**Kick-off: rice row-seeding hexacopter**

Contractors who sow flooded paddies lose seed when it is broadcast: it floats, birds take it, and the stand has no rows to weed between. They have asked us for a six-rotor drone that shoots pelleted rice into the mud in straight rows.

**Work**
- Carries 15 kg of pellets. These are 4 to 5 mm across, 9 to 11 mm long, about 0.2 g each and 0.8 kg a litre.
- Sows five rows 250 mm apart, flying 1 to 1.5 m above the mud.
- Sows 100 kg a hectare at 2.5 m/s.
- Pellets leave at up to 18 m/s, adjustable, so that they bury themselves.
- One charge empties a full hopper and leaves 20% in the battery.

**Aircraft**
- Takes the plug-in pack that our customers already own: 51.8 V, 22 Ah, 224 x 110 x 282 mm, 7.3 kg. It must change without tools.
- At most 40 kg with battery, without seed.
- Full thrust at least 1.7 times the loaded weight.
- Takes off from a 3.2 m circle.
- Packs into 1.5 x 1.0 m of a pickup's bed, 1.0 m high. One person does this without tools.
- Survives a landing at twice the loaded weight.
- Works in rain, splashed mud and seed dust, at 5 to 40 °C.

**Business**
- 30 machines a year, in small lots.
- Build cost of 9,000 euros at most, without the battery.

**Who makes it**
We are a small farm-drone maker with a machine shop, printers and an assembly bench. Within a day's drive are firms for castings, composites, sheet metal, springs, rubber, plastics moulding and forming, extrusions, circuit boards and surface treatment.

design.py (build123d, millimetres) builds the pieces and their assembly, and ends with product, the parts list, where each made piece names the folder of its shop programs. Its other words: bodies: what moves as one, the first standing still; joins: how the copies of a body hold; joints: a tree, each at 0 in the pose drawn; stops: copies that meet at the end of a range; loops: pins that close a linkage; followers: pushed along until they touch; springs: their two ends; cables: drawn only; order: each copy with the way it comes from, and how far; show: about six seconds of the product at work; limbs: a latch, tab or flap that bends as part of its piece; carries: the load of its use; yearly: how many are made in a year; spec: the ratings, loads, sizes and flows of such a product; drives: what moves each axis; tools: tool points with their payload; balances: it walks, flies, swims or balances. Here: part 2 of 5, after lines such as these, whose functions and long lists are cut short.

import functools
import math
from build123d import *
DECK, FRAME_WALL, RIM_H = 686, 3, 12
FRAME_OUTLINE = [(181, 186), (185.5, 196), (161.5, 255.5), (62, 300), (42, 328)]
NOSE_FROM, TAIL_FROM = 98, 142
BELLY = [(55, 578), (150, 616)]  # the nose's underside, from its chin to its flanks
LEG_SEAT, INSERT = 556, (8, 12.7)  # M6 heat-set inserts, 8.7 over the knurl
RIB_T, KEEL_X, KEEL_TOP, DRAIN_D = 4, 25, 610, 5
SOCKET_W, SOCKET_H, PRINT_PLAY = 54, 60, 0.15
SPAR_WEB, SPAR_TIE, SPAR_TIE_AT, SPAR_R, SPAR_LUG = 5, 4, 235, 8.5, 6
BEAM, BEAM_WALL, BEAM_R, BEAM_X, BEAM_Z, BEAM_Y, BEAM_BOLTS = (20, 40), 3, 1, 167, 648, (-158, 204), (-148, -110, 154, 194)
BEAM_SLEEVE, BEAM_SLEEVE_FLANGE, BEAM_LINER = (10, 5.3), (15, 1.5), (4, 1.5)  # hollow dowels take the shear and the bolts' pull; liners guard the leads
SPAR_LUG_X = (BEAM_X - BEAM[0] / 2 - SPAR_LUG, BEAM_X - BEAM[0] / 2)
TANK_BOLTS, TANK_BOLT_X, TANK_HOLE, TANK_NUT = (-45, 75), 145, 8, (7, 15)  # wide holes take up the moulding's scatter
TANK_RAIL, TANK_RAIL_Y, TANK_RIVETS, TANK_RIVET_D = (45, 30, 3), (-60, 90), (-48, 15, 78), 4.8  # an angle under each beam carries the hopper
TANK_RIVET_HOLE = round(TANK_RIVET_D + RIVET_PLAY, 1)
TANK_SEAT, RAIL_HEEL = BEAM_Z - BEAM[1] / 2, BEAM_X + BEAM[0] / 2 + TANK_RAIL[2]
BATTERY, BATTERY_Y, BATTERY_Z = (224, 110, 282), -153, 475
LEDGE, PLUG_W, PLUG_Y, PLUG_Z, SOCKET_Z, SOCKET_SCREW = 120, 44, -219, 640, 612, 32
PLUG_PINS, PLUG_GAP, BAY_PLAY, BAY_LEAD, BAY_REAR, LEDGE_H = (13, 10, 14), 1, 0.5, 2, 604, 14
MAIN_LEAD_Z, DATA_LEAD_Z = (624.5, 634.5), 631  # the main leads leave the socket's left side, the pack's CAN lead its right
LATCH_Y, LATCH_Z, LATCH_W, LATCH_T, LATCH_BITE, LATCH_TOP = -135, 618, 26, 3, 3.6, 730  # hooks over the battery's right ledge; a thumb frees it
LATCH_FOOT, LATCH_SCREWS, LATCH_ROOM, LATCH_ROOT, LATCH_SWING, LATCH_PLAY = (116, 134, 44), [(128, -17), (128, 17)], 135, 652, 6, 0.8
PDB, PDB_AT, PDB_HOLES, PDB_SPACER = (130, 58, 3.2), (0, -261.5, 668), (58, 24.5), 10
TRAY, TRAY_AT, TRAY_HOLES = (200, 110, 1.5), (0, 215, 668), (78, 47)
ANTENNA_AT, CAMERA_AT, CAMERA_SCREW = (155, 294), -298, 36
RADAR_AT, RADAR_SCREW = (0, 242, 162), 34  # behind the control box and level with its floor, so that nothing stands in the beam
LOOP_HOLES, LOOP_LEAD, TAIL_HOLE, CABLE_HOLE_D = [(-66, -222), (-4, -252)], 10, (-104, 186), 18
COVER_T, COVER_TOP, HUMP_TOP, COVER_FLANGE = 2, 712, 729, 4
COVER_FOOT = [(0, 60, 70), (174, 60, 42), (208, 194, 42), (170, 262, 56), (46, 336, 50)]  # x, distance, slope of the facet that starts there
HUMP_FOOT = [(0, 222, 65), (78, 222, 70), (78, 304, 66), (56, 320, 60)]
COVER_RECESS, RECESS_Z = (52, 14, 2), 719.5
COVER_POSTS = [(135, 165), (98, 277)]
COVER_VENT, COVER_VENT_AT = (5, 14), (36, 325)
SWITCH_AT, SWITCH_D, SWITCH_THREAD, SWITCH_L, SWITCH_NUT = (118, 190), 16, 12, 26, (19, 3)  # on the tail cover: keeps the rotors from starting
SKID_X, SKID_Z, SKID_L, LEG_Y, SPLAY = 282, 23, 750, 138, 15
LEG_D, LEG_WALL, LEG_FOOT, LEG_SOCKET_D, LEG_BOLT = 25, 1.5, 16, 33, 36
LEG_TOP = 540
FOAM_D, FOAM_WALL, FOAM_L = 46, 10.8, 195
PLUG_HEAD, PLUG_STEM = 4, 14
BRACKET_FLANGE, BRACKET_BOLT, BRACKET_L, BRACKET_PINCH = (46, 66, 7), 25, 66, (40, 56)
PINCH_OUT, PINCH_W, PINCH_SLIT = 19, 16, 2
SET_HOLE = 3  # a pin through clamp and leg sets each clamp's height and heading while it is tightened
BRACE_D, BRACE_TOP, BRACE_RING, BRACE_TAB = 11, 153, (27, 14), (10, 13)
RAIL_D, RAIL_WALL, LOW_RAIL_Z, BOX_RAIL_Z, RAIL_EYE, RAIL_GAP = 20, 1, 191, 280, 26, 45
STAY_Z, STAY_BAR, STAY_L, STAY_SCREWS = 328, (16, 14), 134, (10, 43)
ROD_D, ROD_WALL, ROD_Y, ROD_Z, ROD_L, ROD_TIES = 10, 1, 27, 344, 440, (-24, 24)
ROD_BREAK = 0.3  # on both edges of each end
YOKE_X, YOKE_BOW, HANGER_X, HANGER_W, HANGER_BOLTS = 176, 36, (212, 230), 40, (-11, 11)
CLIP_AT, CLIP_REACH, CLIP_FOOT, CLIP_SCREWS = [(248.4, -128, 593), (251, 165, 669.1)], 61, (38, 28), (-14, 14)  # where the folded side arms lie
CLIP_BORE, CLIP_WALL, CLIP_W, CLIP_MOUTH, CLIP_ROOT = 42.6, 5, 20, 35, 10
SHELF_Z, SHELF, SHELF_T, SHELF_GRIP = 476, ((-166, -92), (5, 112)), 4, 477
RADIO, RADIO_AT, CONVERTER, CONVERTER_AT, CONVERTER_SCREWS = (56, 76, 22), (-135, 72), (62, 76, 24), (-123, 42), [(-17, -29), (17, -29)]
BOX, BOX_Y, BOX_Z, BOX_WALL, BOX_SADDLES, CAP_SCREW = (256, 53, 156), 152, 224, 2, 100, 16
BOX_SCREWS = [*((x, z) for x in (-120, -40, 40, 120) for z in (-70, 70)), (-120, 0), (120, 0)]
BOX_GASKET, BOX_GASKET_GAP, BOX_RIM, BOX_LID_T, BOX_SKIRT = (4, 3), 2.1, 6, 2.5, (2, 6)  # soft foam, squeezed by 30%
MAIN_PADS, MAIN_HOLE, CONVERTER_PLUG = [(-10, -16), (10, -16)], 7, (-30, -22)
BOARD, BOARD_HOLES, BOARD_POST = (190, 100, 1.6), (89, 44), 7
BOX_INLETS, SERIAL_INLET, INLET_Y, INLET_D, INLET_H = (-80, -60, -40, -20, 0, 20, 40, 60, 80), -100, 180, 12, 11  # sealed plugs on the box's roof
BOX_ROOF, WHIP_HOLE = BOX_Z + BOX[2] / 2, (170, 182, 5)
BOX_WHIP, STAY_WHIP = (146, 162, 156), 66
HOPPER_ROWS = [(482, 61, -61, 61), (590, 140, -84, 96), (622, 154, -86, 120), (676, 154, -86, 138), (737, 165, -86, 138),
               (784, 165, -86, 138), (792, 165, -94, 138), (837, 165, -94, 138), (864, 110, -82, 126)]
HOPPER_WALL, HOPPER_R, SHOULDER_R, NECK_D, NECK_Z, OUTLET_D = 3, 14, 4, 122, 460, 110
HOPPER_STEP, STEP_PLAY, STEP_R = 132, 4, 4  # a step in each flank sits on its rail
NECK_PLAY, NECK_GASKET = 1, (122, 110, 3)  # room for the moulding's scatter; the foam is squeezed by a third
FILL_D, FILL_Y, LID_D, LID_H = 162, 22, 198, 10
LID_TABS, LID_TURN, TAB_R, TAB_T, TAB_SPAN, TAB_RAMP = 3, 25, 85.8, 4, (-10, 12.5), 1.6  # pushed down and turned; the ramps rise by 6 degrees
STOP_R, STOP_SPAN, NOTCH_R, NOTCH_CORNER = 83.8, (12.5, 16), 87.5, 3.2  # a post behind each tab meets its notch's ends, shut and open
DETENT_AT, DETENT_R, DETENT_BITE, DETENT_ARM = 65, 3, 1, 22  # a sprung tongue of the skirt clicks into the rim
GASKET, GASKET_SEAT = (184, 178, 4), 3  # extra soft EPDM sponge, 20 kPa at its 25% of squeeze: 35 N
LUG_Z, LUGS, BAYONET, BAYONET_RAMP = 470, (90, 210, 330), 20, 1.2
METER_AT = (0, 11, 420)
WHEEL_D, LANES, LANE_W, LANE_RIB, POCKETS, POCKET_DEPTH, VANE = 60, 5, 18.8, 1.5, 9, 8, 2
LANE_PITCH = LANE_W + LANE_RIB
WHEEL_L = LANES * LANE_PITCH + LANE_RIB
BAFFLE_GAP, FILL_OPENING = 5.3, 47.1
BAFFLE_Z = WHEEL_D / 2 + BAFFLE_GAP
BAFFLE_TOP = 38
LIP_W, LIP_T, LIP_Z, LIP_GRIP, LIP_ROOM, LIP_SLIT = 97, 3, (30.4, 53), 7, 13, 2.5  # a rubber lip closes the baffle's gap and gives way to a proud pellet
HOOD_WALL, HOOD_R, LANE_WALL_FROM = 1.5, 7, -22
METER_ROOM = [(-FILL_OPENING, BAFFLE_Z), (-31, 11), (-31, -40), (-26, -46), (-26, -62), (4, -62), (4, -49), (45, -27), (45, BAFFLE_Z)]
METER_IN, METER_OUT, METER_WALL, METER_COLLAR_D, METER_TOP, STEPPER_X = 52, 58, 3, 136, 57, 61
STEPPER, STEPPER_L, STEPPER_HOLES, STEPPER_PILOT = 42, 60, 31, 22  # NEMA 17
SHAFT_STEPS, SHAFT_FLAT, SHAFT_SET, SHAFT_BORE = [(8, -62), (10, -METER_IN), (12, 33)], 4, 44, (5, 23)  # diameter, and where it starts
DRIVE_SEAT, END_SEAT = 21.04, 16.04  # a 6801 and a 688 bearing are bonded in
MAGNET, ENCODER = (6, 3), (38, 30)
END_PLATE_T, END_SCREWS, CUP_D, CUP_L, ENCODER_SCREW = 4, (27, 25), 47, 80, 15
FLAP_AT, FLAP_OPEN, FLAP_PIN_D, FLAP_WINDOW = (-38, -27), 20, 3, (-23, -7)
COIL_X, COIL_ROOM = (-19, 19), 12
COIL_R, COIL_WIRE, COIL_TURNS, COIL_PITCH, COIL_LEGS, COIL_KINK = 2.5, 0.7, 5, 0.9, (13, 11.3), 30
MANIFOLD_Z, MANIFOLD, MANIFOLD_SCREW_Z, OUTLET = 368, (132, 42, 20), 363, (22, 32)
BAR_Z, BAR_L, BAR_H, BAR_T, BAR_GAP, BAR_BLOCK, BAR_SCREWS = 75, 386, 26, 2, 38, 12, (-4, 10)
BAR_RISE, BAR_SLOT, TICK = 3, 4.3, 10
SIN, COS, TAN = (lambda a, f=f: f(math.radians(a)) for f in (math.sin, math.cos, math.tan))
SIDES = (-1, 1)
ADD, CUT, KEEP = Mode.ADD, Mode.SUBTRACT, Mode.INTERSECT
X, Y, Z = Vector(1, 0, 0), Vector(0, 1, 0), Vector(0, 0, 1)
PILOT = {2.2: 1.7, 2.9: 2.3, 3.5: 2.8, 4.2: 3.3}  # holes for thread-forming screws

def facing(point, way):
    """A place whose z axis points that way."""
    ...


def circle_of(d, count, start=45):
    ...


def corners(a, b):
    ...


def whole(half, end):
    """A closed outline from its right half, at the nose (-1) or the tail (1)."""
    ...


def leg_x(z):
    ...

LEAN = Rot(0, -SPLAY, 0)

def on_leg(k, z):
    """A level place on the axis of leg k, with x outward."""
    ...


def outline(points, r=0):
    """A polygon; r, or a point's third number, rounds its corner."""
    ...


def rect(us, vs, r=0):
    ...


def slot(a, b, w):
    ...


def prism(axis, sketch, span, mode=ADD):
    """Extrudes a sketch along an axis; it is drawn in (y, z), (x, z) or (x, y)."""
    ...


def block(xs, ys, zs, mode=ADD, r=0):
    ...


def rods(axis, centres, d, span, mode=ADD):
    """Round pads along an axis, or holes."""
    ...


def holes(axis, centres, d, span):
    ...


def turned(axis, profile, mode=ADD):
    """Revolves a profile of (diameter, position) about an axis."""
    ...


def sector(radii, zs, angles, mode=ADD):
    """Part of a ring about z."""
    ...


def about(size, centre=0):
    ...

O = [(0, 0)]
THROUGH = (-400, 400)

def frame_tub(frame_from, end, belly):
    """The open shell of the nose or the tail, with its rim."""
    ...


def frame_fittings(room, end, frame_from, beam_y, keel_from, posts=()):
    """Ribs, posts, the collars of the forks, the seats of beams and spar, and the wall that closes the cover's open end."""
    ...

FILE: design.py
def make_nose_frame():
    skin, room = frame_tub(NOSE_FROM, -1, BELLY)
    bay_x, bay_ys, chin = BATTERY[0] / 2 + BAY_PLAY, about(BATTERY[1] + 2 * BAY_PLAY, BATTERY_Y), BELLY[0][1]
    bay_y, walls, well = bay_ys[0], rect(about(2 * bay_x + 2 * FRAME_WALL), (bay_ys[0] - FRAME_WALL, bay_ys[1] + FRAME_WALL), 11), SOCKET_SCREW + 7
    with BuildPart() as bay:
        prism("z", walls, (LEG_SEAT, DECK))
        block(about(2 * well + 4), (PLUG_Y - 13, bay_y), (LEG_SEAT, DECK))
        rods("z", [(side * CAMERA_SCREW, CAMERA_AT) for side in SIDES], 9, (chin, chin + 14))
        add(skin, mode=KEEP)
    with BuildPart() as frame:
        add(skin)
        add(room, mode=CUT)
        add(bay.part)
        prism("z", rect(about(2 * bay_x + 2 * FRAME_WALL), (-NOSE_FROM - 9, bay_ys[1] + FRAME_WALL), 3), (BAY_REAR, DECK))  # the bay's rear wall
        block(about(2 * well + 4), (PLUG_Y - 13, bay_y), (DECK, COVER_TOP - COVER_T - 0.3))  # keeps rain in the plug's well, which drains
        for side in SIDES:
            prism("y", outline([(side * x, z) for x, z in ((bay_x + 3, LEG_SEAT), (163, LEG_SEAT), (181, 580), (181, LATCH_Z), (bay_x + 3, LATCH_Z))]), about(BRACKET_FLANGE[1], -LEG_Y))
            for low, high in (((121, 131), (119, 134)), ((136, 145), (138, 152)), ((150, 163), (156, 172))):
                ribbed = outline([(side * low[0], 575), (side * low[1], 575), (side * high[1], 603), (side * high[0], 603)], 2)
                for face in SIDES:
                    prism("y", ribbed, (-LEG_Y + face * 2, -LEG_Y + face * 40), CUT)
            block((side * bay_x, side * (LEDGE + 1)), (bay_y + 12, -NOSE_FROM), (DECK - 5, DECK))
        frame_fittings(room, -1, NOSE_FROM, (BEAM_Y[0], -NOSE_FROM), SPAR_TIE_AT)
        block(about(2 * LEDGE + 4), (-NOSE_FROM - FRAME_WALL, 0), (DECK, COVER_TOP), CUT)
        block(about(2 * bay_x), bay_ys, (LEG_SEAT, DECK), CUT, r=8)
        loft([Pos(0, 0, DECK - 3 * (BAY_LEAD - more)) * rect(about(2 * (bay_x + more)), (bay_y - more, bay_ys[1] + more), 8 + more) for more in (0, BAY_LEAD)], mode=CUT)
        block(about(2 * well), (PLUG_Y - 11, bay_y + 1), (SOCKET_Z, COVER_TOP), CUT)
        block(about(2 * well + 4), (bay_y - BAY_LEAD, bay_y + 1), (DECK, COVER_TOP), CUT)
        prism("x", slot((PLUG_Y - 1, MAIN_LEAD_Z[0] - 2), (PLUG_Y - 1, MAIN_LEAD_Z[1]), LOOP_LEAD + 3), (-well - 3, 0), CUT)
        block(about(2 * SOCKET_SCREW - 14), (PLUG_Y - 11, PLUG_Y + 7), (chin + FRAME_WALL, SOCKET_Z), CUT)
        holes("z", [(side * SOCKET_SCREW, PLUG_Y) for side in SIDES], PILOT[3.5], (SOCKET_Z - 11, SOCKET_Z))
        holes("x", [(PLUG_Y, DATA_LEAD_Z)], 9, (0, well + 3))
        block((bay_x + FRAME_WALL, LEDGE + 2), about(LATCH_W + 2, LATCH_Y), (DECK - 5, DECK), CUT)
        holes("z", [(x, LATCH_Y + y) for x, y in LATCH_SCREWS], PILOT[3.5], (LATCH_Z - 13, LATCH_Z))
        holes("z", [(side * CAMERA_SCREW, CAMERA_AT) for side in SIDES], PILOT[3.5], (chin, chin + 12))
        for x, y in LOOP_HOLES:
            prism("z", slot((x - 5.5, y), (x + 5.5, y), LOOP_LEAD + 4), (LEG_SEAT, chin + 14), CUT)
        holes("z", [(0, CAMERA_AT + 24)], CABLE_HOLE_D, (LEG_SEAT, chin + 12))
        holes("z", [(0, PLUG_Y), *((side * 42, -258) for side in SIDES)], DRAIN_D, (LEG_SEAT, chin + FRAME_WALL))
    return frame.part


def make_battery_latch():
    """Its root stands under the hook, so that the battery's pull draws it shut."""
    root, toe, foot_w = LATCH_FOOT
    side, hook, tip = LEDGE + BAY_PLAY + 0.3, DECK + LEDGE_H + LATCH_PLAY, LEDGE - LATCH_BITE
    with BuildPart() as latch:
        prism("y", outline([(root, LATCH_Z), (toe - 4, LATCH_Z), (toe - 4, LATCH_Z + 5), (root + LATCH_T, LATCH_ROOT - 1), (root + LATCH_T, DECK - 20), (side + LATCH_T, DECK - 6),
                            (side + LATCH_T, hook + 12), (side + LATCH_T + 6, LATCH_TOP - 1, 1), (side + 7, LATCH_TOP, 1), (side, hook + 12), (tip, hook + 1.5), (tip, hook), (side, hook),
                            (side, DECK - 4), (root, DECK - 18)]), about(LATCH_W))
        block((root, toe), about(foot_w), (LATCH_Z, LATCH_Z + 5), r=3)
        holes("z", LATCH_SCREWS, 3.9, (LATCH_Z, LATCH_Z + 5))
    return latch.part


def make_tail_frame():
    skin, room = frame_tub(TAIL_FROM, 1, [(100, LEG_SEAT)])
    with BuildPart() as frame:
        add(skin)
        add(room, mode=CUT)
        for side in SIDES:
            block(about(BRACKET_FLANGE[0], side * leg_x(LEG_SEAT)), about(BRACKET_FLANGE[1], LEG_Y), (LEG_SEAT, LEG_SEAT + 18), r=5)
            for x in (leg_x(LEG_SEAT) - 12, leg_x(LEG_SEAT) + 18):
                prism("x", outline([(LEG_Y - 28, LEG_SEAT + 17), (TAIL_FROM + 1, LEG_SEAT + 17), (TAIL_FROM + 1, LEG_SEAT + 62)]), about(4, side * x))
            prism("z", slot((side * ANTENNA_AT[0], ANTENNA_AT[1]), (side * (ANTENNA_AT[0] - 12), ANTENNA_AT[1] - 20), 24), (DECK - 5, DECK))
        frame_fittings(room, 1, TAIL_FROM, (TAIL_FROM, BEAM_Y[1] - 22), TAIL_FROM, [(x, TRAY_AT[1] + y) for x, y in corners(*TRAY_HOLES)])
        holes("z", [TAIL_HOLE], CABLE_HOLE_D, (LEG_SEAT, LEG_SEAT + 9))
        holes("z", [(0, 190), *((side * 48, 255) for side in SIDES)], DRAIN_D, (LEG_SEAT, LEG_SEAT + FRAME_WALL))
        holes("z", [(side * ANTENNA_AT[0], ANTENNA_AT[1]) for side in SIDES], 6.4, (DECK - 6, DECK))
        holes("y", [(side * 128, 664) for side in SIDES], 8, (255, 290))
    return frame.part


def make_side_beam():
    with BuildPart() as beam:
        prism("y", rect(*map(about, BEAM), BEAM_R), BEAM_Y)
        prism("y", rect(*(about(size - 2 * BEAM_WALL) for size in BEAM)), BEAM_Y, CUT)
        holes("x", [(y, 0) for y in BEAM_BOLTS], BEAM_SLEEVE[0], THROUGH)
        holes("x", [(y, 0) for y in TANK_RIVETS], TANK_RIVET_HOLE, (0, BEAM[0]))
    return beam.part


def beam_sleeve_profile():
    """From the shell's outside, through the beam and the spar's lug."""
    d, (flange, t), end = BEAM_SLEEVE[0] - 0.03, BEAM_SLEEVE_FLANGE, SPAR_LUG_X[0] - FRAME_OUTLINE[0][0]
    return [(flange, t), (flange, 0), (d, 0), (d, end + 0.5), (d - 1, end)]


def make_beam_sleeve():
    with BuildPart() as sleeve:
        profile = beam_sleeve_profile()
        turned("z", [(BEAM_SLEEVE[1], profile[0][1]), *profile, (BEAM_SLEEVE[1], profile[-1][1])])
    return sleeve.part


def make_beam_liner():
    """Lines a beam's sawn end."""
    (depth, t), (w, h) = BEAM_LINER, (size - 2 * BEAM_WALL - 0.2 for size in BEAM)
    with BuildPart() as liner:
        block(about(w), about(h), (-depth, 0), r=1)
        block(*map(about, BEAM), (0, t), r=2)
        block(about(w - 2), about(h - 2), (-depth, t), CUT, r=2)
        fillet(liner.faces().sort_by(Axis.Z)[-1].inner_wires()[0].edges(), 1.2)
    return liner.part


def make_hopper_rail():
    """From the heel of its angle, outside and under the beam."""
    w, h, t = TANK_RAIL
    with BuildPart() as rail:
        prism("y", outline([(0, 0), (0, h), (t, h), (t, t), (w, t), (w, 0)]), about(TANK_RAIL_Y[1] - TANK_RAIL_Y[0]))
        holes("x", [(y - sum(TANK_RAIL_Y) / 2, t + BEAM[1] / 2) for y in TANK_RIVETS], TANK_RIVET_HOLE, THROUGH)
        holes("z", [(RAIL_HEEL - TANK_BOLT_X, y - sum(TANK_RAIL_Y) / 2) for y in TANK_BOLTS], TANK_HOLE, (0, t))
    return rail.part


def faceted(foot, top, inset, r):
    """A low body at the nose whose facets rise from its foot, each at its own slope; inset moves them all inward."""
    with BuildPart() as body:
        block(THROUGH, (-400, 0), (DECK - 10, top - inset))
        for (x0, d0, slope), (x1, d1, _) in zip(foot, [*foot[1:], (0, foot[-1][1], 0)]):
            for side in (SIDES if d0 != d1 else (1,)):
                out = Vector(side * (d1 - d0), x1 - x0, 0).normalized()
                normal = out * SIN(slope) + Z * COS(slope)
                split(bisect_by=Plane(Vector(side * x0, -d0, DECK + COVER_T) - normal * inset, z_dir=normal), keep=Keep.BOTTOM)
        fillet(body.edges().filter_by(lambda e: e.center().Z > DECK - 9), r - inset)
    return body.part


@functools.cache
def cover_form(inset):
    """The shape that both covers are formed to: their outside, or with inset their inside."""
    _, front, slope = HUMP_FOOT[-1]
    brow = Pos(0, (RECESS_Z - DECK - COVER_T) / TAN(slope) - front, RECESS_Z) * Rot(slope, 0, 0)
    with BuildPart() as form:
        add(faceted(COVER_FOOT, COVER_TOP, inset, 5))
        add(faceted(HUMP_FOOT, HUMP_TOP, inset, 5))
        loft([brow * Pos(0, 0, -inset - depth) * rect(*(about(size + 0.6 * inset - 3 * depth) for size in COVER_RECESS[:2])) for depth in (-0.3, COVER_RECESS[2])], mode=CUT)
        split(bisect_by=Plane.XY.offset(DECK))
    return form.part


def battery_opening(to):
    with BuildSketch() as opening:
        add(rect(about(2 * LEDGE + 4), (BATTERY_Y - BATTERY[1] / 2 - 2, -to), 8))
        add(rect(about(PLUG_W + 6), (PLUG_Y - 11, -to), 4.5))
        add(rect((0, LATCH_ROOM), about(LATCH_W + 8, LATCH_Y), 4.5))
    return opening.sketch


def cover_trim(cover_from, battery):
    with BuildSketch() as trim:
        add(outline(whole([p[:2] for p in COVER_FOOT[1:]], -1), 6))
        offset(amount=COVER_FLANGE)
        add(rect(THROUGH, (-cover_from, 0)), mode=CUT)
        if battery:
            add(battery_opening(0), mode=CUT)
    return trim.sketch


def vent_ends(side):
    return [(side * COVER_VENT_AT[0], y) for y in about(COVER_VENT[1] - COVER_VENT[0], -COVER_VENT_AT[1])]


def make_cover(cover_from, battery):
    with BuildPart() as cover:
        block(THROUGH, (-400, 0), (DECK, DECK + COVER_T))
        add(cover_form(0))
        add(cover_form(COVER_T), mode=CUT)
        prism("z", cover_trim(cover_from, battery), (DECK, HUMP_TOP), KEEP)
        holes("z", [(side * x, -d) for x, d in COVER_POSTS for side in SIDES], 4, (DECK, HUMP_TOP))
        for side in SIDES:
            prism("z", slot(*vent_ends(side), COVER_VENT[0]), (DECK, HUMP_TOP), CUT)
    return cover.part


def make_nose_cover():
    return make_cover(NOSE_FROM, True)


def make_tail_cover():
    with BuildPart() as cover:
        add(make_cover(TAIL_FROM, False))
        holes("z", [(-SWITCH_AT[0], -SWITCH_AT[1])], SWITCH_D + 0.2, (DECK, HUMP_TOP))  # the cover is drawn at the nose
    return cover.part


def make_plate(size, screws, d, r=4):
    with BuildPart() as plate:
        block(about(size[0]), about(size[1]), (0, size[2]), r=r)
        holes("z", corners(*screws), d, THROUGH)
    return plate.part


def make_power_board():
    with BuildPart() as board:
        add(make_plate(PDB, PDB_HOLES, 3.2, 0))
        holes("z", MAIN_PADS, MAIN_HOLE, THROUGH)
    return board.part


def make_seeder_board():
    return make_plate(BOARD, BOARD_HOLES, 3.2, 0)


def make_avionics_tray():
    with BuildPart() as tray:
        add(make_plate(TRAY, TRAY_HOLES, 3.4, 6))
        for y in (-40, 40):
            prism("z", slot((-58, y), (58, y), 16), THROUGH, CUT)
    return tray.part


def make_arm_clip():
    """Its jaws spring over the tube of a folded side arm."""
    foot, lip = -CLIP_REACH, CLIP_MOUTH / 2
    with BuildPart() as clip:
        rods("y", O, CLIP_BORE + 2 * CLIP_WALL, about(CLIP_W))
        prism("y", outline([(foot, -CLIP_FOOT[1] / 2), (-15, -8), (-15, 8), (foot, CLIP_FOOT[1] / 2)]), about(6))
        prism("x", rect(*map(about, CLIP_FOOT), 3), (foot, foot + 4))
        holes("y", O, CLIP_BORE, THROUGH)
        block((0, 40), THROUGH, about(CLIP_MOUTH), CUT)
        block((13, 40), THROUGH, THROUGH, CUT)
        for side in SIDES:  # lead-ins
            prism("y", outline([(x, side * (lip + z)) for x, z in ((13, 0), (24, 5.5), (22, 9), (13, 5.2))]), about(CLIP_W))
        holes("x", [(y, 0) for y in CLIP_SCREWS], 3.9, (foot, foot + 4))
    return clip.part


# ---- Landing gear

def make_tube(d, wall, length, cross_holes=()):
    with BuildPart() as tube:
        with BuildSketch():
            Circle(d / 2)
            Circle(d / 2 - wall, mode=CUT)
        extrude(amount=length)
        if cross_holes:
            holes("y", [(0, z) for z in cross_holes], 4.2, THROUGH)
    return tube.part


def rail_length(z):
    return round(2 * (leg_x(z) - RAIL_GAP))


def leg_stations():
    """Where the clamps sit, from the leg's foot."""
    return [round((z - SKID_Z) / COS(SPLAY) - LEG_FOOT, 1) for z in (LOW_RAIL_Z, BOX_RAIL_Z, STAY_Z, SHELF_GRIP)]


def make_leg():
    with BuildPart() as leg:
        add(make_tube(LEG_D, LEG_WALL, LEG_TOP - LEG_FOOT, [LEG_BOLT - LEG_FOOT]))
        holes("y", [(0, z) for z in leg_stations()], SET_HOLE, THROUGH)
    return leg.part


def make_skid():
    return make_tube(LEG_D, LEG_WALL, SKID_L, about(2 * LEG_Y, SKID_L / 2))


def make_skid_sleeve():
    return make_tube(FOAM_D, FOAM_WALL, FOAM_L)


def make_low_rail():
    return make_tube(RAIL_D, RAIL_WALL, rail_length(LOW_RAIL_Z))


def make_box_rail():
    return make_tube(RAIL_D, RAIL_WALL, rail_length(BOX_RAIL_Z))


def make_steady_rod():
    with BuildPart() as rod:
        add(make_tube(ROD_D, ROD_WALL, ROD_L))
        chamfer(rod.edges().filter_by(GeomType.CIRCLE), ROD_BREAK)
    return rod.part


def plug_profile():
    stem = LEG_D - 2 * LEG_WALL - 0.2
    return [(LEG_D - 5, PLUG_HEAD), (LEG_D, PLUG_HEAD - 2.5), (LEG_D, 0), (stem, 0), (stem, 2 - PLUG_STEM), (stem - 1.5, -PLUG_STEM)]


def make_skid_plug():
    with BuildPart() as plug:
        turned("z", [(0, PLUG_HEAD), *plug_profile(), (0, -PLUG_STEM)])
    return plug.part


def leg_bore(span, d=LEG_D):
    """A tube's seat, open at its lower end, with a lead-in."""
    turned("z", [(0, span[0]), (d + 1.6, span[0]), (d, span[0] + 0.8), (d, span[1]), (0, span[1])], CUT)


def pinch_ears(stations, span, reach=6):
    """Ears on a clamp's outer side, and the holes of their M4 screws."""
    prism("y", rect((LEG_D / 2 - 2, PINCH_OUT + reach), span, 3), about(PINCH_W))
    holes("y", [(PINCH_OUT, z) for z in stations], 4.4, THROUGH)
    for side in SIDES:
        holes("y", [(PINCH_OUT, z) for z in stations], 9, (side * PINCH_W / 2, side * 18))


def make_leg_bracket():
    w, l, t = BRACKET_FLANGE
    with BuildPart() as bracket:
        with Locations(LEAN):
            rods("z", O, LEG_SOCKET_D, (-BRACKET_L, 5))
            pinch_ears([-s for s in BRACKET_PINCH], (-BRACKET_L, 8 - BRACKET_PINCH[0]))
        for y in (-9, 9):
            prism("y", outline([(-w / 2, -t), (w / 2, -t), (w / 2 - 2, -26), (-2, -42)]), about(3, y))
        block(about(w), about(l), (-t, 0), r=5)
        block(THROUGH, THROUGH, (0, 20), CUT)
        with Locations(LEAN):
            leg_bore((-BRACKET_L, LEG_TOP - (LEG_SEAT - SKID_Z) / COS(SPLAY)))
            block((0, 40), about(PINCH_SLIT), (-BRACKET_L, -24), CUT)
        holes("z", [(0, side * BRACKET_BOLT) for side in SIDES], 6.6, (-t, 0))
    return bracket.part


def make_skid_tee():
    with BuildPart() as tee:
        turned("y", [(0, -28), (LEG_SOCKET_D - 3, -28), (LEG_SOCKET_D, -22), (LEG_SOCKET_D, 22), (LEG_SOCKET_D - 3, 28), (0, 28)])
        turned("z", [(0, 0), (LEG_SOCKET_D - 1, 0), (LEG_SOCKET_D - 1, 46), (LEG_SOCKET_D - 3, 52), (0, 52)])
        rods("y", [(0, LEG_BOLT)], 11, about(LEG_SOCKET_D + 1))
        rods("x", O, 11, about(LEG_SOCKET_D + 1))
        holes("y", O, LEG_D + 2 * PRINT_PLAY, THROUGH)
        holes("z", O, LEG_D + 2 * PRINT_PLAY, (LEG_FOOT, 60))
        holes("y", [(0, LEG_BOLT)], 4.3, THROUGH)
        holes("x", O, 4.3, THROUGH)
    return tee.part


def make_leg_collar():
    """Grips a leg, and takes a rail's end between its cheeks."""
    with BuildPart() as collar:
        with Locations(LEAN):
            rods("z", O, LEG_SOCKET_D, about(42))
            pinch_ears([0], about(20))
        prism("y", slot((-RAIL_EYE, 0), (-4, 0), 22), about(20))
        prism("y", rect((-60, 9.3 - RAIL_EYE), (-40, 12), 6), about(8), CUT)
        holes("y", [(-RAIL_EYE, 0)], 5.3, THROUGH)
        with Locations(LEAN):
            leg_bore(about(42))
            holes("y", O, SET_HOLE, THROUGH)
            block((0, 40), about(PINCH_SLIT), THROUGH, CUT)
    return collar.part


def make_rail_end():
    with BuildPart() as end:
        turned("x", [(0, RAIL_EYE + 12), (23, RAIL_EYE + 12), (25, RAIL_EYE + 14), (25, RAIL_GAP), (17.9, RAIL_GAP), (17.9, RAIL_GAP + 24), (16, RAIL_GAP + 25), (0, RAIL_GAP + 25)])
        prism("y", slot((RAIL_EYE, 0), (RAIL_EYE + 8, 0), 17), about(8))
        holes("y", [(RAIL_EYE, 0)], 5.3, THROUGH)
        holes("x", O, 11, (RAIL_GAP, RAIL_GAP + 25))
    return end.part


def make_brace():
    """From the bolt of the rear low rail, up and inward to a ring on the box rail."""
    top = Vector(BRACE_TOP - leg_x(LOW_RAIL_Z) + RAIL_EYE, 0, BOX_RAIL_Z - LOW_RAIL_Z)
    knee = top.normalized() * 27 + Y * sum(BRACE_TAB) / 2
    with BuildPart() as brace:
        prism("y", slot((0, 0), (knee.X, knee.Z), BRACE_D + 1), BRACE_TAB)
        with Locations(facing(knee, top - knee)):
            turned("z", [(0, -4), (BRACE_D, -4, 4), (BRACE_D, (top - knee).length), (0, (top - knee).length)])
        rods("x", [(0, top.Z)], BRACE_RING[0], about(BRACE_RING[1], top.X))
        holes("x", [(0, top.Z)], RAIL_D + 2 * PRINT_PLAY, THROUGH)
        holes("y", O, 5.3, THROUGH)
    return brace.part


def make_stay():
    with BuildPart() as stay:
        rods("z", O, LEG_SOCKET_D + 2, about(20))
        pinch_ears([0], about(20), 14)
        block(about(STAY_BAR[0]), (0, STAY_L), about(STAY_BAR[1]), r=3)
        prism("z", outline([(-16, 6), (16, 6), (STAY_BAR[0] / 2, 50), (-STAY_BAR[0] / 2, 50)]), about(STAY_BAR[1]))
        holes("y", [(PINCH_OUT, 0)], 9, (PINCH_W / 2, 60))
        leg_bore(about(20))
        holes("y", O, SET_HOLE, (-LEG_D, 0))
        block((0, 40), about(PINCH_SLIT), THROUGH, CUT)
        holes("z", [(0, LEG_Y - y) for y in STAY_SCREWS], PILOT[3.5], THROUGH)
        holes("z", [(0, LEG_Y - STAY_WHIP)], 6.2, THROUGH)
    return stay.part


def make_rod_block():
    """Joins the two stays of one side, and carries the rods that steady the distributor."""
    foot = STAY_BAR[1] / 2
    with BuildPart() as carrier:
        with Locations(LEAN):
            block(about(STAY_BAR[0] + 2), about(2 * STAY_SCREWS[1] + 14), (foot, foot + 6), r=3)
            for side in SIDES:
                prism("x", rect(about(18, side * ROD_Y), (foot, foot + 20), 4), about(STAY_BAR[0] + 2))
            holes("z", [(0, side * y) for y in STAY_SCREWS for side in SIDES], 3.9, THROUGH)
        holes("x", [(side * ROD_Y, ROD_Z - STAY_Z) for side in SIDES], ROD_D + 0.2, THROUGH)
    return carrier.part


def make_yoke():
    """Spans the two low rails, bowed outward round the shooters."""
    with BuildPart() as yoke:
        edge = [(6, LEG_Y), (6, LEG_Y - 16), (YOKE_BOW, 34)]
        inner = [(x - 11, y - 2) for x, y in edge]
        prism("z", outline([*edge, *[(x, -y) for x, y in edge[::-1]], *[(x, -y) for x, y in inner], *inner[::-1]], 2), about(18))
        for side in SIDES:
            prism("x", rect(about(30, side * LEG_Y), about(30), 8), about(30))
            block(about(14), (side * LEG_Y, side * (LEG_Y + 25)), (-11, 6), r=3)
            block(THROUGH, (side * LEG_Y, side * (LEG_Y + 30)), about(1.6), CUT)
            holes("z", [(0, side * (LEG_Y + 19.5))], 3.9, (0, 20))
            holes("z", [(0, side * (LEG_Y + 19.5))], PILOT[3.5], (-20, 0))
        with Locations(*[(0, side * LEG_Y) for side in SIDES]):
            turned("x", [(0, -15), (RAIL_D + 1.6, -15), (RAIL_D, -14.2), (RAIL_D, 14.2), (RAIL_D + 1.6, 15), (0, 15)], CUT)
        holes("x", [(side * LEG_Y, 0) for side in SIDES], RAIL_D, THROUGH)
        holes("x", [(y, 0) for y in HANGER_BOLTS], 4.4, THROUGH)
    return yoke.part


def make_hanger():
    x0, x1 = HANGER_X
    with BuildPart() as hanger:
        prism("x", outline([(-HANGER_W / 2, LOW_RAIL_Z + 12), (HANGER_W / 2, LOW_RAIL_Z + 12), (HANGER_W / 2 - 3, BAR_Z), (3 - HANGER_W / 2, BAR_Z)], 4), HANGER_X)
        prism("x", rect(about(HANGER_W + 4), about(36, BAR_Z + BAR_RISE), 4), (BAR_L / 2, x1))
        for y in HANGER_BOLTS:
            prism("x", slot((y * 0.8, BAR_Z + 32), (y * 0.8, LOW_RAIL_Z - 24), 11), (x0 + 4, x1), CUT)
            prism("x", slot((y, LOW_RAIL_Z - 6), (y, LOW_RAIL_Z + 2), 4.4), THROUGH, CUT)
            prism("x", slot((y, LOW_RAIL_Z - 6), (y, LOW_RAIL_Z + 2), 9), (x0 + 7, x1), CUT)
        block((BAR_L / 2, BAR_L / 2 + 6.5), about(16.4), about(12.4, BAR_Z + BAR_RISE), CUT)
        holes("x", [(0, BAR_Z + BAR_RISE)], 4.6, THROUGH)
        holes("x", [(0, BAR_Z + BAR_RISE)], 24, (BAR_L / 2 + 12, x1))
    return hanger.part


def make_shelf():
    """On the rear left leg, for the radio and the converter."""
    with BuildPart() as shelf:
        block(*SHELF, (SHELF_Z - SHELF_T, SHELF_Z), r=6)
        block((SHELF[0][0], -150), (SHELF[1][1] - 24, LEG_Y - 10), (SHELF_Z - SHELF_T - 6, SHELF_Z))
        block((SHELF[0][0], -150), (SHELF[1][1] + 2, LEG_Y - 10), (SHELF_Z, SHELF_Z + 6))
        with Locations(on_leg(1, SHELF_GRIP) * LEAN):
            rods("z", O, LEG_SOCKET_D, about(22))
            pinch_ears([0], about(20))
            leg_bore(about(28))
            holes("y", O, SET_HOLE, (-LEG_D, 0))
            block((0, 40), about(PINCH_SLIT), about(28), CUT)
        holes("z", [(CONVERTER_AT[0] + x, CONVERTER_AT[1] + y) for x, y in CONVERTER_SCREWS], 4.4, (SHELF_Z - SHELF_T, SHELF_Z))
    return shelf.part


def box_outline(inset):
    return rect(about(BOX[0] - 2 * inset), about(BOX[2] - 2 * inset), 8 - inset)


def make_control_box():
    """x across, y from its front wall, z from its middle; it is open to the rear."""
    w, depth, h = BOX
    rails = [(LEG_Y - BOX_Y, z - BOX_Z) for z in (LOW_RAIL_Z, BOX_RAIL_Z)]
    whip_x, whip_y, whip_z = BOX_WHIP
    with BuildPart() as box:
        prism("y", box_outline(0), (0, depth))
        prism("y", box_outline(BOX_WALL), (BOX_WALL, depth), CUT)
        prism("y", box_outline(0) - box_outline(BOX_RIM), (depth - BOX_RIM, depth))
        rods("y", BOX_SCREWS, 13, (depth - 15, depth))
        prism("y", box_outline(-1) - box_outline(BOX_GASKET[0] + 0.4), (depth - BOX_GASKET_GAP, depth), CUT)
        rods("y", corners(*BOARD_HOLES), 7, (0, BOARD_POST + BOX_WALL))
        rods("y", corners(10, BOARD_HOLES[1]) + corners(50, BOARD_HOLES[1]), 6, (0, BOARD_POST + BOX_WALL))  # behind the plugs
        for side in SIDES:
            for y, z in rails:
                block(about(16, side * BOX_SADDLES), (y + 0.5, 0), about(2 * CAP_SCREW + 10, z))
                holes("y", [(side * BOX_SADDLES, z + way * CAP_SCREW) for way in SIDES], PILOT[3.5], (y, -1))
        holes("x", rails, RAIL_D, THROUGH)
        block((w / 2 - 1, whip_x + 9), about(18, whip_y - BOX_Y), (whip_z - BOX_Z, whip_z - BOX_Z + 4))
        holes("z", [(whip_x, whip_y - BOX_Y)], 6.2, THROUGH)
        holes("x", [(WHIP_HOLE[0] - BOX_Y, WHIP_HOLE[1] - BOX_Z)], WHIP_HOLE[2], (w / 2 - 4, w / 2))
        holes("y", BOX_SCREWS, PILOT[3.5], (depth - 13, depth))
        holes("y", corners(*BOARD_HOLES), PILOT[2.9], (1.5, BOARD_POST + BOX_WALL))
        holes("z", [(x, INLET_Y - BOX_Y) for x in (SERIAL_INLET, *BOX_INLETS)], INLET_D + 0.2, (h / 2 - BOX_WALL, h / 2))
    return box.part


def make_control_lid():
    """y from the box's rim. A skirt covers the gasket, and a shelf carries the radar."""
    out, z = RADAR_AT[1] - BOX_Y - BOX[1], RADAR_AT[2] - BOX_Z
    screws = [(side * RADAR_SCREW, out) for side in SIDES]
    with BuildPart() as lid:
        prism("y", box_outline(-BOX_SKIRT[0]), (-BOX_SKIRT[1], BOX_LID_T))
        prism("y", box_outline(-0.3), (-BOX_SKIRT[1], 0), CUT)
        block(about(2 * RADAR_SCREW + 12), (0, out + 12), (z, z + 3), r=2)
        for side in SIDES:
            prism("x", outline([(0, z), (out, z), (out, z + 8), (0, z + 44)]), about(3, side * RADAR_SCREW))
        rods("z", screws, 9, (z, z + 13))
        holes("z", screws, PILOT[3.5], (z, z + 11))
        holes("y", BOX_SCREWS, 3.9, (0, BOX_LID_T))
    return lid.part


def make_box_gasket():
    with BuildPart() as gasket:
        prism("z", box_outline(0) - box_outline(BOX_GASKET[0]), (0, BOX_GASKET[1]))
    return gasket.part


def make_rail_cap():
    with BuildPart() as cap:
        rods("x", O, RAIL_D + 6, about(16))
        block(about(16), (-4.5, 0), about(2 * CAP_SCREW + 10))
        block(THROUGH, (-0.5, 20), THROUGH, CUT)
        holes("x", O, RAIL_D, THROUGH)
        holes("y", [(0, way * CAP_SCREW) for way in SIDES], 3.9, THROUGH)
    return cap.part


# ---- Hopper and meter

def hopper_steps(wall):
    """Cuts the step that sits on a rail out of each flank; with a wall, out of the inside."""
    ys = TANK_RAIL_Y[0] - STEP_PLAY - wall, TANK_RAIL_Y[1] + STEP_PLAY + wall
    with BuildPart() as step:
        block((HOPPER_STEP - wall, 2 * HOPPER_STEP), ys, (NECK_Z, TANK_SEAT + wall))
        fillet(step.edges(), STEP_R + wall)
    add([step.part, mirror(step.part, Plane.YZ, mode=Mode.PRIVATE)], mode=CUT)


@functools.cache
def hopper_body():
    """The hopper's outside, as its mould has it."""
    with BuildPart() as body:
        rounds = [NECK_D / 2 - 0.5, 24] + [HOPPER_R] * (len(HOPPER_ROWS) - 2)
        loft([Pos(0, 0, z) * rect(about(2 * half), (front, back), r) for (z, half, front, back), r in zip(HOPPER_ROWS, rounds)], ruled=True)
        fillet(body.edges().filter_by(lambda e: any(abs(e.center().Z - row[0]) < 0.01 for row in HOPPER_ROWS[-2:])), SHOULDER_R)
        turned("z", [(0, NECK_Z), (NECK_D, NECK_Z, 5), (NECK_D, HOPPER_ROWS[0][0]), (0, HOPPER_ROWS[0][0])])
        hopper_steps(0)
    return body.part


def hopper_room():
    """The inside: each side's profile lies one wall further in."""
    def inward(column, way):
        line = [Vector(way * NECK_D / 2, NECK_Z), *[Vector(row[column], row[0]) for row in HOPPER_ROWS], Vector(0, HOPPER_ROWS[-1][0])]
        normals = [(b - a).normalized().cross(Z) * -way for a, b in zip(line, line[1:])]
        return [p + (m + n) * (HOPPER_WALL / (1 + m.dot(n))) for p, m, n in zip(line[1:], normals, normals[1:])]

    def at(line, z):
        a, b = next(((a, b) for a, b in zip(line, line[1:]) if z <= b.Y), line[-2:])
        return a.X + (b.X - a.X) * (z - a.Y) / (b.Y - a.Y)

    sides = [inward(1, 1), inward(2, -1), inward(3, 1)]
    levels = [max((p.Y for p in points), key=lambda z: abs(z - row[0])) for points, row in zip(zip(*sides), HOPPER_ROWS)]
    rounds = [NECK_D / 2 - HOPPER_WALL - 0.5, 24 - HOPPER_WALL] + [HOPPER_R - HOPPER_WALL] * (len(levels) - 2)
    bore = NECK_D - 2 * HOPPER_WALL
    plans = [rect(about(bore), about(bore), rounds[0])] + [rect(about(2 * at(sides[0], z)), (at(sides[1], z), at(sides[2], z)), r) for z, r in zip(levels[1:], rounds[1:])]
    with BuildPart() as room:
        loft([Pos(0, 0, z) * plan for z, plan in zip(levels, plans)], ruled=True)
        turned("z", [(0, NECK_Z + HOPPER_WALL), (bore, NECK_Z + HOPPER_WALL, 2), (bore, levels[0]), (0, levels[0])])
        hopper_steps(HOPPER_WALL)
    return room.part

def filling_hole():
    """With a notch for each tab of the lid, and a dent where its detent rests, shut and open."""
    def at(r, angle):
        return r * COS(angle), r * SIN(angle)

    start, end = STOP_SPAN[0], STOP_SPAN[1] + LID_TURN
    with BuildSketch() as notch:
        add(outline([(0, 0), at(2 * NOTCH_R, start), at(2 * NOTCH_R, end)]))
        Circle(NOTCH_R, mode=KEEP)
        fillet(notch.vertices().filter_by(lambda v: math.hypot(v.X, v.Y) > 1), NOTCH_CORNER)
    with BuildSketch() as plan:
        Circle(FILL_D / 2)
        with PolarLocations(0, LID_TABS, 90):
            add(notch.sketch)
        for turn in (0, LID_TURN):
            with PolarLocations(FILL_D / 2 + DETENT_BITE - DETENT_R, LID_TABS, 90 + DETENT_AT + turn):
                Circle(DETENT_R + 0.3)
    return Pos(0, FILL_Y) * plan.sketch


def make_hopper():
    with BuildPart() as hopper:
        add(hopper_body())
        add(hopper_room(), mode=CUT)
        prism("z", filling_hole(), about(20, HOPPER_ROWS[-1][0]), CUT)
        holes("z", O, OUTLET_D, about(10, NECK_Z))
        holes("z", [(side * TANK_BOLT_X, y) for y in TANK_BOLTS for side in SIDES], TANK_NUT[0], (TANK_SEAT, TANK_SEAT + HOPPER_WALL))
        with Locations(*[Rot(0, 0, a) for a in LUGS]):
            holes("x", [(0, LUG_Z)], 4.2, (0, NECK_D))
        holes("x", [(0, LUG_Z)], 5, (-NECK_D, 0))
    return hopper.part


def make_hopper_lid():
    skirt, roof, foot = FILL_D - 0.8, LID_H - 2, -HOPPER_WALL - TAB_T
    wall, ramp = (skirt / 2 - 3, skirt / 2), TAB_R * SIN(TAB_SPAN[0])
    with BuildPart() as tab:
        sector((wall[0], TAB_R), (foot, -HOPPER_WALL), TAB_SPAN)
        prism("x", outline([(0, -HOPPER_WALL), (ramp, -HOPPER_WALL), (ramp, -HOPPER_WALL - TAB_RAMP)]), (0, LID_D), CUT)
        sector((wall[0], STOP_R), (foot, 0), STOP_SPAN)
    with BuildPart() as lid:
        turned("z", [(0, LID_H), (LID_D, LID_H, 2.5), (LID_D, 0.8), (GASKET[0] + 2, 0.8), (GASKET[0] + 2, GASKET_SEAT), (GASKET[1] - 2, GASKET_SEAT), (GASKET[1] - 2, roof),
                     (skirt, roof), (skirt, foot + 1), (skirt - 2, foot), (0, foot)])
        with PolarLocations(0, LID_TABS, 90):
            add(tab.part)
        with Locations(Rot(0, 0, 90 + DETENT_AT) * Pos(FILL_D / 2 + DETENT_BITE - DETENT_R, 0)):
            turned("z", [(0, foot + 1), (2 * DETENT_R - 3, foot + 1), (2 * DETENT_R, -HOPPER_WALL), (2 * DETENT_R, 0), (0, 0)])
        turned("z", [(0, foot), (2 * wall[0], foot), (2 * wall[0], roof, 2), (0, roof)], CUT)
        sector((wall[0] - 1, wall[1] + 1), (0, 1.2), (90 + DETENT_AT - DETENT_ARM, 90 + DETENT_AT + 6), CUT)
        sector((wall[0] - 1, wall[1] + 1), (foot, 0), (90 + DETENT_AT + 3, 90 + DETENT_AT + 6), CUT)
        holes("z", circle_of(LID_D + 6.4, 24), 8, (0, LID_H))  # for the fingers
        with PolarLocations(0, 3, 30, 180):
            block(about(skirt - 4), about(2), (roof - 5, roof))
    return lid.part


def make_lid_gasket():
    return make_tube(GASKET[0], (GASKET[0] - GASKET[1]) / 2, GASKET[2])


def make_neck_gasket():
    return make_tube(NECK_GASKET[0], (NECK_GASKET[0] - NECK_GASKET[1]) / 2, NECK_GASKET[2])


def lane_x(k):
    return (k - (LANES - 1) / 2) * LANE_PITCH


def make_meter_housing():
    collar, lug, neck = Pos(0, -METER_AT[1], 0), LUG_Z - METER_AT[2], NECK_D + 2 * NECK_PLAY
    room, bottom = outline(METER_ROOM), METER_ROOM[4][1]
    with BuildPart() as housing:
        prism("x", offset(room, METER_WALL, kind=Kind.INTERSECTION, mode=Mode.PRIVATE), about(2 * METER_OUT))
        block(THROUGH, THROUGH, (bottom - 9, bottom), CUT)
        prism("x", rect(about(STEPPER + 4), about(STEPPER + 4), 5), (METER_OUT, STEPPER_X))
        for side in SIDES:
            prism("x", slot(FLAP_AT, (FLAP_AT[0] + 5, FLAP_AT[1]), 9), (side * METER_IN, side * METER_OUT))
        with Locations(collar):
            turned("z", [(0, BAFFLE_Z - METER_WALL), (METER_COLLAR_D, BAFFLE_Z - METER_WALL, 2), (METER_COLLAR_D, METER_TOP, 1), (0, METER_TOP)])
            rods("x", [(0, lug)], 13, (-METER_COLLAR_D / 2 - 8, 0))
            turned("z", [(0, BAFFLE_Z), (neck, BAFFLE_Z), (neck, METER_TOP - 1), (neck + 2, METER_TOP), (0, METER_TOP)], CUT)
            holes("x", [(0, lug)], PILOT[4.2], (-METER_COLLAR_D, 0))
        for a in LUGS:  # bayonet slots
            with Locations(collar):
                sector((0.4 * neck, neck / 2 + 4.2), about(8, lug - 0.5), (a - 4, a + BAYONET + 4), CUT)
            with Locations(collar * Rot(0, 0, a + BAYONET)):
                block((0.4 * neck, neck / 2 + 4), about(9), (lug, METER_TOP), CUT)
                prism("x", outline([(-14, lug + 3.4), (0, lug + 3.4), (0, lug + 3.5 + BAYONET_RAMP), (-4.5, lug + 3.5 + BAYONET_RAMP)]), (0.4 * neck, neck / 2 + 3.6), CUT)
        prism("x", room, about(2 * METER_IN), CUT)
        with BuildSketch(mode=Mode.PRIVATE) as lane_wall:  # keeps the five lanes apart down to the distributor
            add(room)
            add(rect((-FILL_OPENING, LANE_WALL_FROM), THROUGH), mode=CUT)
            add(rect((-FILL_OPENING, 1.5), (0, BAFFLE_Z)), mode=CUT)
            Circle(WHEEL_D / 2 + 0.7, mode=CUT)
        for k in range(LANES - 1):
            prism("x", lane_wall.sketch_local, about(LANE_RIB, lane_x(k + 0.5)))
        for side in SIDES:
            rods("x", [(-METER_AT[1], MANIFOLD_SCREW_Z - METER_AT[2])], 8, (side * (METER_IN - 2.5), side * METER_OUT))
        block(about(2 * METER_IN - 2), (-36, -30), FLAP_WINDOW, CUT)
        holes("x", O, WHEEL_D + 1.4, (-METER_OUT, 0))
        turned("x", [(0, 0), (19, 0), (19, METER_IN + 1), (DRIVE_SEAT, METER_IN + 1), (DRIVE_SEAT, METER_OUT), (STEPPER_PILOT + 0.2, METER_OUT), (STEPPER_PILOT + 0.2, STEPPER_X), (0, STEPPER_X)], CUT)
        holes("x", corners(STEPPER_HOLES / 2, STEPPER_HOLES / 2), 3.4, (0, STEPPER_X))
        holes("x", corners(STEPPER_HOLES / 2, STEPPER_HOLES / 2), 6.2, (0, METER_IN + 3.5))
        holes("x", corners(*END_SCREWS), PILOT[2.9], (-METER_OUT, -METER_IN))
        holes("x", [FLAP_AT], FLAP_PIN_D + 0.2, THROUGH)
        holes("x", [(-METER_AT[1], MANIFOLD_SCREW_Z - METER_AT[2])], PILOT[3.5], THROUGH)
    return housing.part


def make_baffle():
    """Roofs the wheel's far half, splits the filling side into five lanes, and holds the lip under a hood."""
    grip, half = LIP_Z[1] - LIP_GRIP, LIP_W / 2 + 0.5
    with BuildPart() as window:
        block(about(2 * METER_IN), (-FILL_OPENING, 0), THROUGH)
        rods("z", [(0, -METER_AT[1])], NECK_D - 9, THROUGH, KEEP)
    with BuildSketch() as divider:
        add(outline([(0.6 - FILL_OPENING, BAFFLE_Z), (-30.4, 11), (0, 11), (0, BAFFLE_TOP), (0.6 - FILL_OPENING, BAFFLE_TOP)]))
        Circle(WHEEL_D / 2 + 0.7, mode=CUT)

    def hood(wall):
        x, y = half + wall, LIP_ROOM + wall
        return outline([(-x, -wall), (x, -wall), (x, y, HOOD_R + wall), (-x, y, HOOD_R + wall)])

    with BuildPart() as baffle:
        rods("z", [(0, -METER_AT[1])], NECK_D + 2 * NECK_PLAY - 0.6, (BAFFLE_Z, BAFFLE_TOP))
        prism("z", hood(HOOD_WALL), (BAFFLE_TOP, LIP_Z[1] + HOOD_WALL))
        chamfer(baffle.faces().sort_by(Axis.Z)[-1].edges(), 1)
        add(window.part & Pos(0, 0, BAFFLE_Z) * Box(2 * NECK_D, 2 * NECK_D, 2 * (grip - BAFFLE_Z), mode=Mode.PRIVATE), mode=CUT)
        prism("z", hood(0), (BAFFLE_Z, grip), CUT)
        block(about(LIP_W + 0.4), (0, LIP_T), (grip, LIP_Z[1]), CUT)
        for k in range(LANES - 1):
            prism("x", divider.sketch, about(LANE_RIB, lane_x(k + 0.5)))
            block(about(LANE_RIB, lane_x(k + 0.5)), (-FILL_OPENING - 1, -1), (BAFFLE_Z, BAFFLE_TOP))
            block(about(LANE_RIB, lane_x(k + 0.5)), (-HOOD_WALL, 0), (BAFFLE_TOP, grip))
    return baffle.part


def make_meter_lip():
    """Flat: a finger for each lane."""
    with BuildPart() as lip:
        block(about(LIP_W), LIP_Z, (0, LIP_T))
        for k in range(LANES - 1):
            prism("z", slot((lane_x(k + 0.5), LIP_Z[0] - 2), (lane_x(k + 0.5), LIP_Z[1] - LIP_GRIP - 3), LIP_SLIT), THROUGH, CUT)
    return lip.part


def make_metering_wheel():
    with BuildSketch() as vanes:
        Circle(WHEEL_D / 2 - POCKET_DEPTH)
        with PolarLocations(WHEEL_D / 2 - POCKET_DEPTH, POCKETS, 90):
            Rectangle(2 * POCKET_DEPTH - 0.1, VANE)
    with BuildSketch() as bore:
        Circle(SHAFT_STEPS[1][0] / 2 + 0.1)
        add(rect((-9, 9), (SHAFT_FLAT + 0.1, 9)), mode=CUT)
    with BuildPart() as wheel:
        prism("x", vanes.sketch, about(WHEEL_L))
        for k in range(LANES + 1):
            rods("x", O, WHEEL_D, about(LANE_RIB, lane_x(k - 0.5)))
        holes("x", circle_of(28, 5, 0), 8, THROUGH)
        prism("x", bore.sketch, THROUGH, CUT)
        holes("x", O, SHAFT_STEPS[2][0] + 0.3, (SHAFT_STEPS[2][1], WHEEL_L))
    return wheel.part


def shaft_profile():
    (d0, x0), (d1, x1), (d2, x2) = SHAFT_STEPS
    return [(d0 - 1, x0), (d0, x0 + 0.5), (d0, x1), (d1 - 0.6, x1), (d1, x1 + 0.3), (d1, x2), (d2 - 1, x2), (d2, x2 + 0.5), (d2, METER_OUT - 0.5), (d2 - 1, METER_OUT)]


def make_meter_shaft():
    with BuildPart() as shaft:
        turned("x", [(0, SHAFT_STEPS[0][1]), *shaft_profile(), (0, METER_OUT)])
        block((SHAFT_STEPS[1][1], SHAFT_STEPS[2][1]), THROUGH, (SHAFT_FLAT, 9), CUT)
        holes("x", O, SHAFT_BORE[0], (METER_OUT - SHAFT_BORE[1], METER_OUT))
        holes("x", O, MAGNET[0] + 0.05, (SHAFT_STEPS[0][1], SHAFT_STEPS[0][1] + MAGNET[1]))
        holes("z", [(SHAFT_SET, 0)], 3, (0, 9))  # M3
    return shaft.part


def end_flange():
    return rect(about(2 * END_SCREWS[0] + 10), about(2 * END_SCREWS[1] + 12), 5)


def make_meter_end():
    face = -METER_OUT - END_PLATE_T
    with BuildPart() as end:
        prism("x", end_flange(), (face, -METER_OUT))
        turned("x", [(0, -METER_OUT), (WHEEL_D + 1, -METER_OUT), (WHEEL_D + 1, -METER_IN - 0.6), (WHEEL_D - 0.2, -METER_IN), (0, -METER_IN)])
        holes("x", O, END_SEAT, (-METER_IN - 5, 0))
        holes("x", O, 13, THROUGH)
        holes("x", corners(*END_SCREWS), 3.2, THROUGH)
        holes("x", [(0, side * ENCODER_SCREW) for side in SIDES], 3.4, THROUGH)
        holes("x", [(0, side * ENCODER_SCREW) for side in SIDES], 6.2, (-METER_IN - 4, 0))
    return end.part


def make_encoder_cup():
    with BuildPart() as cup:
        prism("x", end_flange(), (-3, 0))
        turned("x", [(0, 0), (CUP_D, 0), (CUP_D, -CUP_L, 6), (0, -CUP_L)])
        turned("x", [(0, 0), (CUP_D - 4, 0), (CUP_D - 4, 2 - CUP_L, 4), (0, 2 - CUP_L)], CUT)
        holes("x", corners(*END_SCREWS), 3.2, THROUGH)
        holes("y", [(18 - CUP_L, 0)], 7, (0, CUP_D))
    return cup.part


def make_flap():
    """From its pin: +y is toward the wheel. Its shoe follows the rim, and gives way to a pellet that is stuck in an emptied pocket."""
    wall, w = -34 - FLAP_AT[0], 2 * METER_IN - 1
    with BuildPart() as flap:
        block(about(w), (wall - 3, wall), (4.2, 25))
        low, high = FLAP_WINDOW[0] - FLAP_AT[1] + 0.6, FLAP_WINDOW[1] - FLAP_AT[1] - 1.5
        prism("x", outline([(wall, low), (wall + METER_WALL, low), (11, 10), (8, high), (wall, high)]), about(w - 2))
        block(about(w), (-COIL_R + COIL_WIRE / 2, wall), (9, 14))
        for xs in ((-w / 2, COIL_X[0] - COIL_ROOM / 2), (COIL_X[0] + COIL_ROOM / 2, COIL_X[1] - COIL_ROOM / 2), (COIL_X[1] + COIL_ROOM / 2, w / 2)):
            rods("x", O, 7, xs)
            block(xs, (-1, wall - 1), (0, 6))
        for side in SIDES:
            block((side * 36, side * w / 2), (-2, 1), (-9, 0))
        holes("x", O, FLAP_PIN_D + 0.3, THROUGH)
    return flap.part


def flap_pin_profile():
    """One end, with the groove of a DIN 6799 clip."""
    groove = METER_OUT + 0.05
    return [(FLAP_PIN_D - 0.6, groove + 2.5), (FLAP_PIN_D, groove + 2.2), (FLAP_PIN_D, groove + 0.65), (2.3, groove + 0.65), (2.3, groove), (FLAP_PIN_D, groove)]


def make_flap_pin():
    with BuildPart() as pin:
        end = [(0, flap_pin_profile()[0][1]), *flap_pin_profile()]
        turned("z", end + [(d, -z) for d, z in end[::-1]])
    return pin.part


def make_flap_spring():
    half = (COIL_TURNS + COIL_KINK / 360) * COIL_PITCH / 2
    with BuildPart() as spring:
        turned("x", [(2 * COIL_R + u * COIL_WIRE, v * (half + COIL_WIRE / 2)) for u, v in ((-1, -1), (1, -1), (1, 1), (-1, 1))])
        rods("z", [(-half, -COIL_R)], COIL_WIRE - 0.02, (0, COIL_LEGS[0]))
        with Locations(Rot(COIL_KINK, 0, 0)):
            rods("z", [(half, -COIL_R)], COIL_WIRE - 0.02, (-COIL_LEGS[1], 0))
    return spring.part
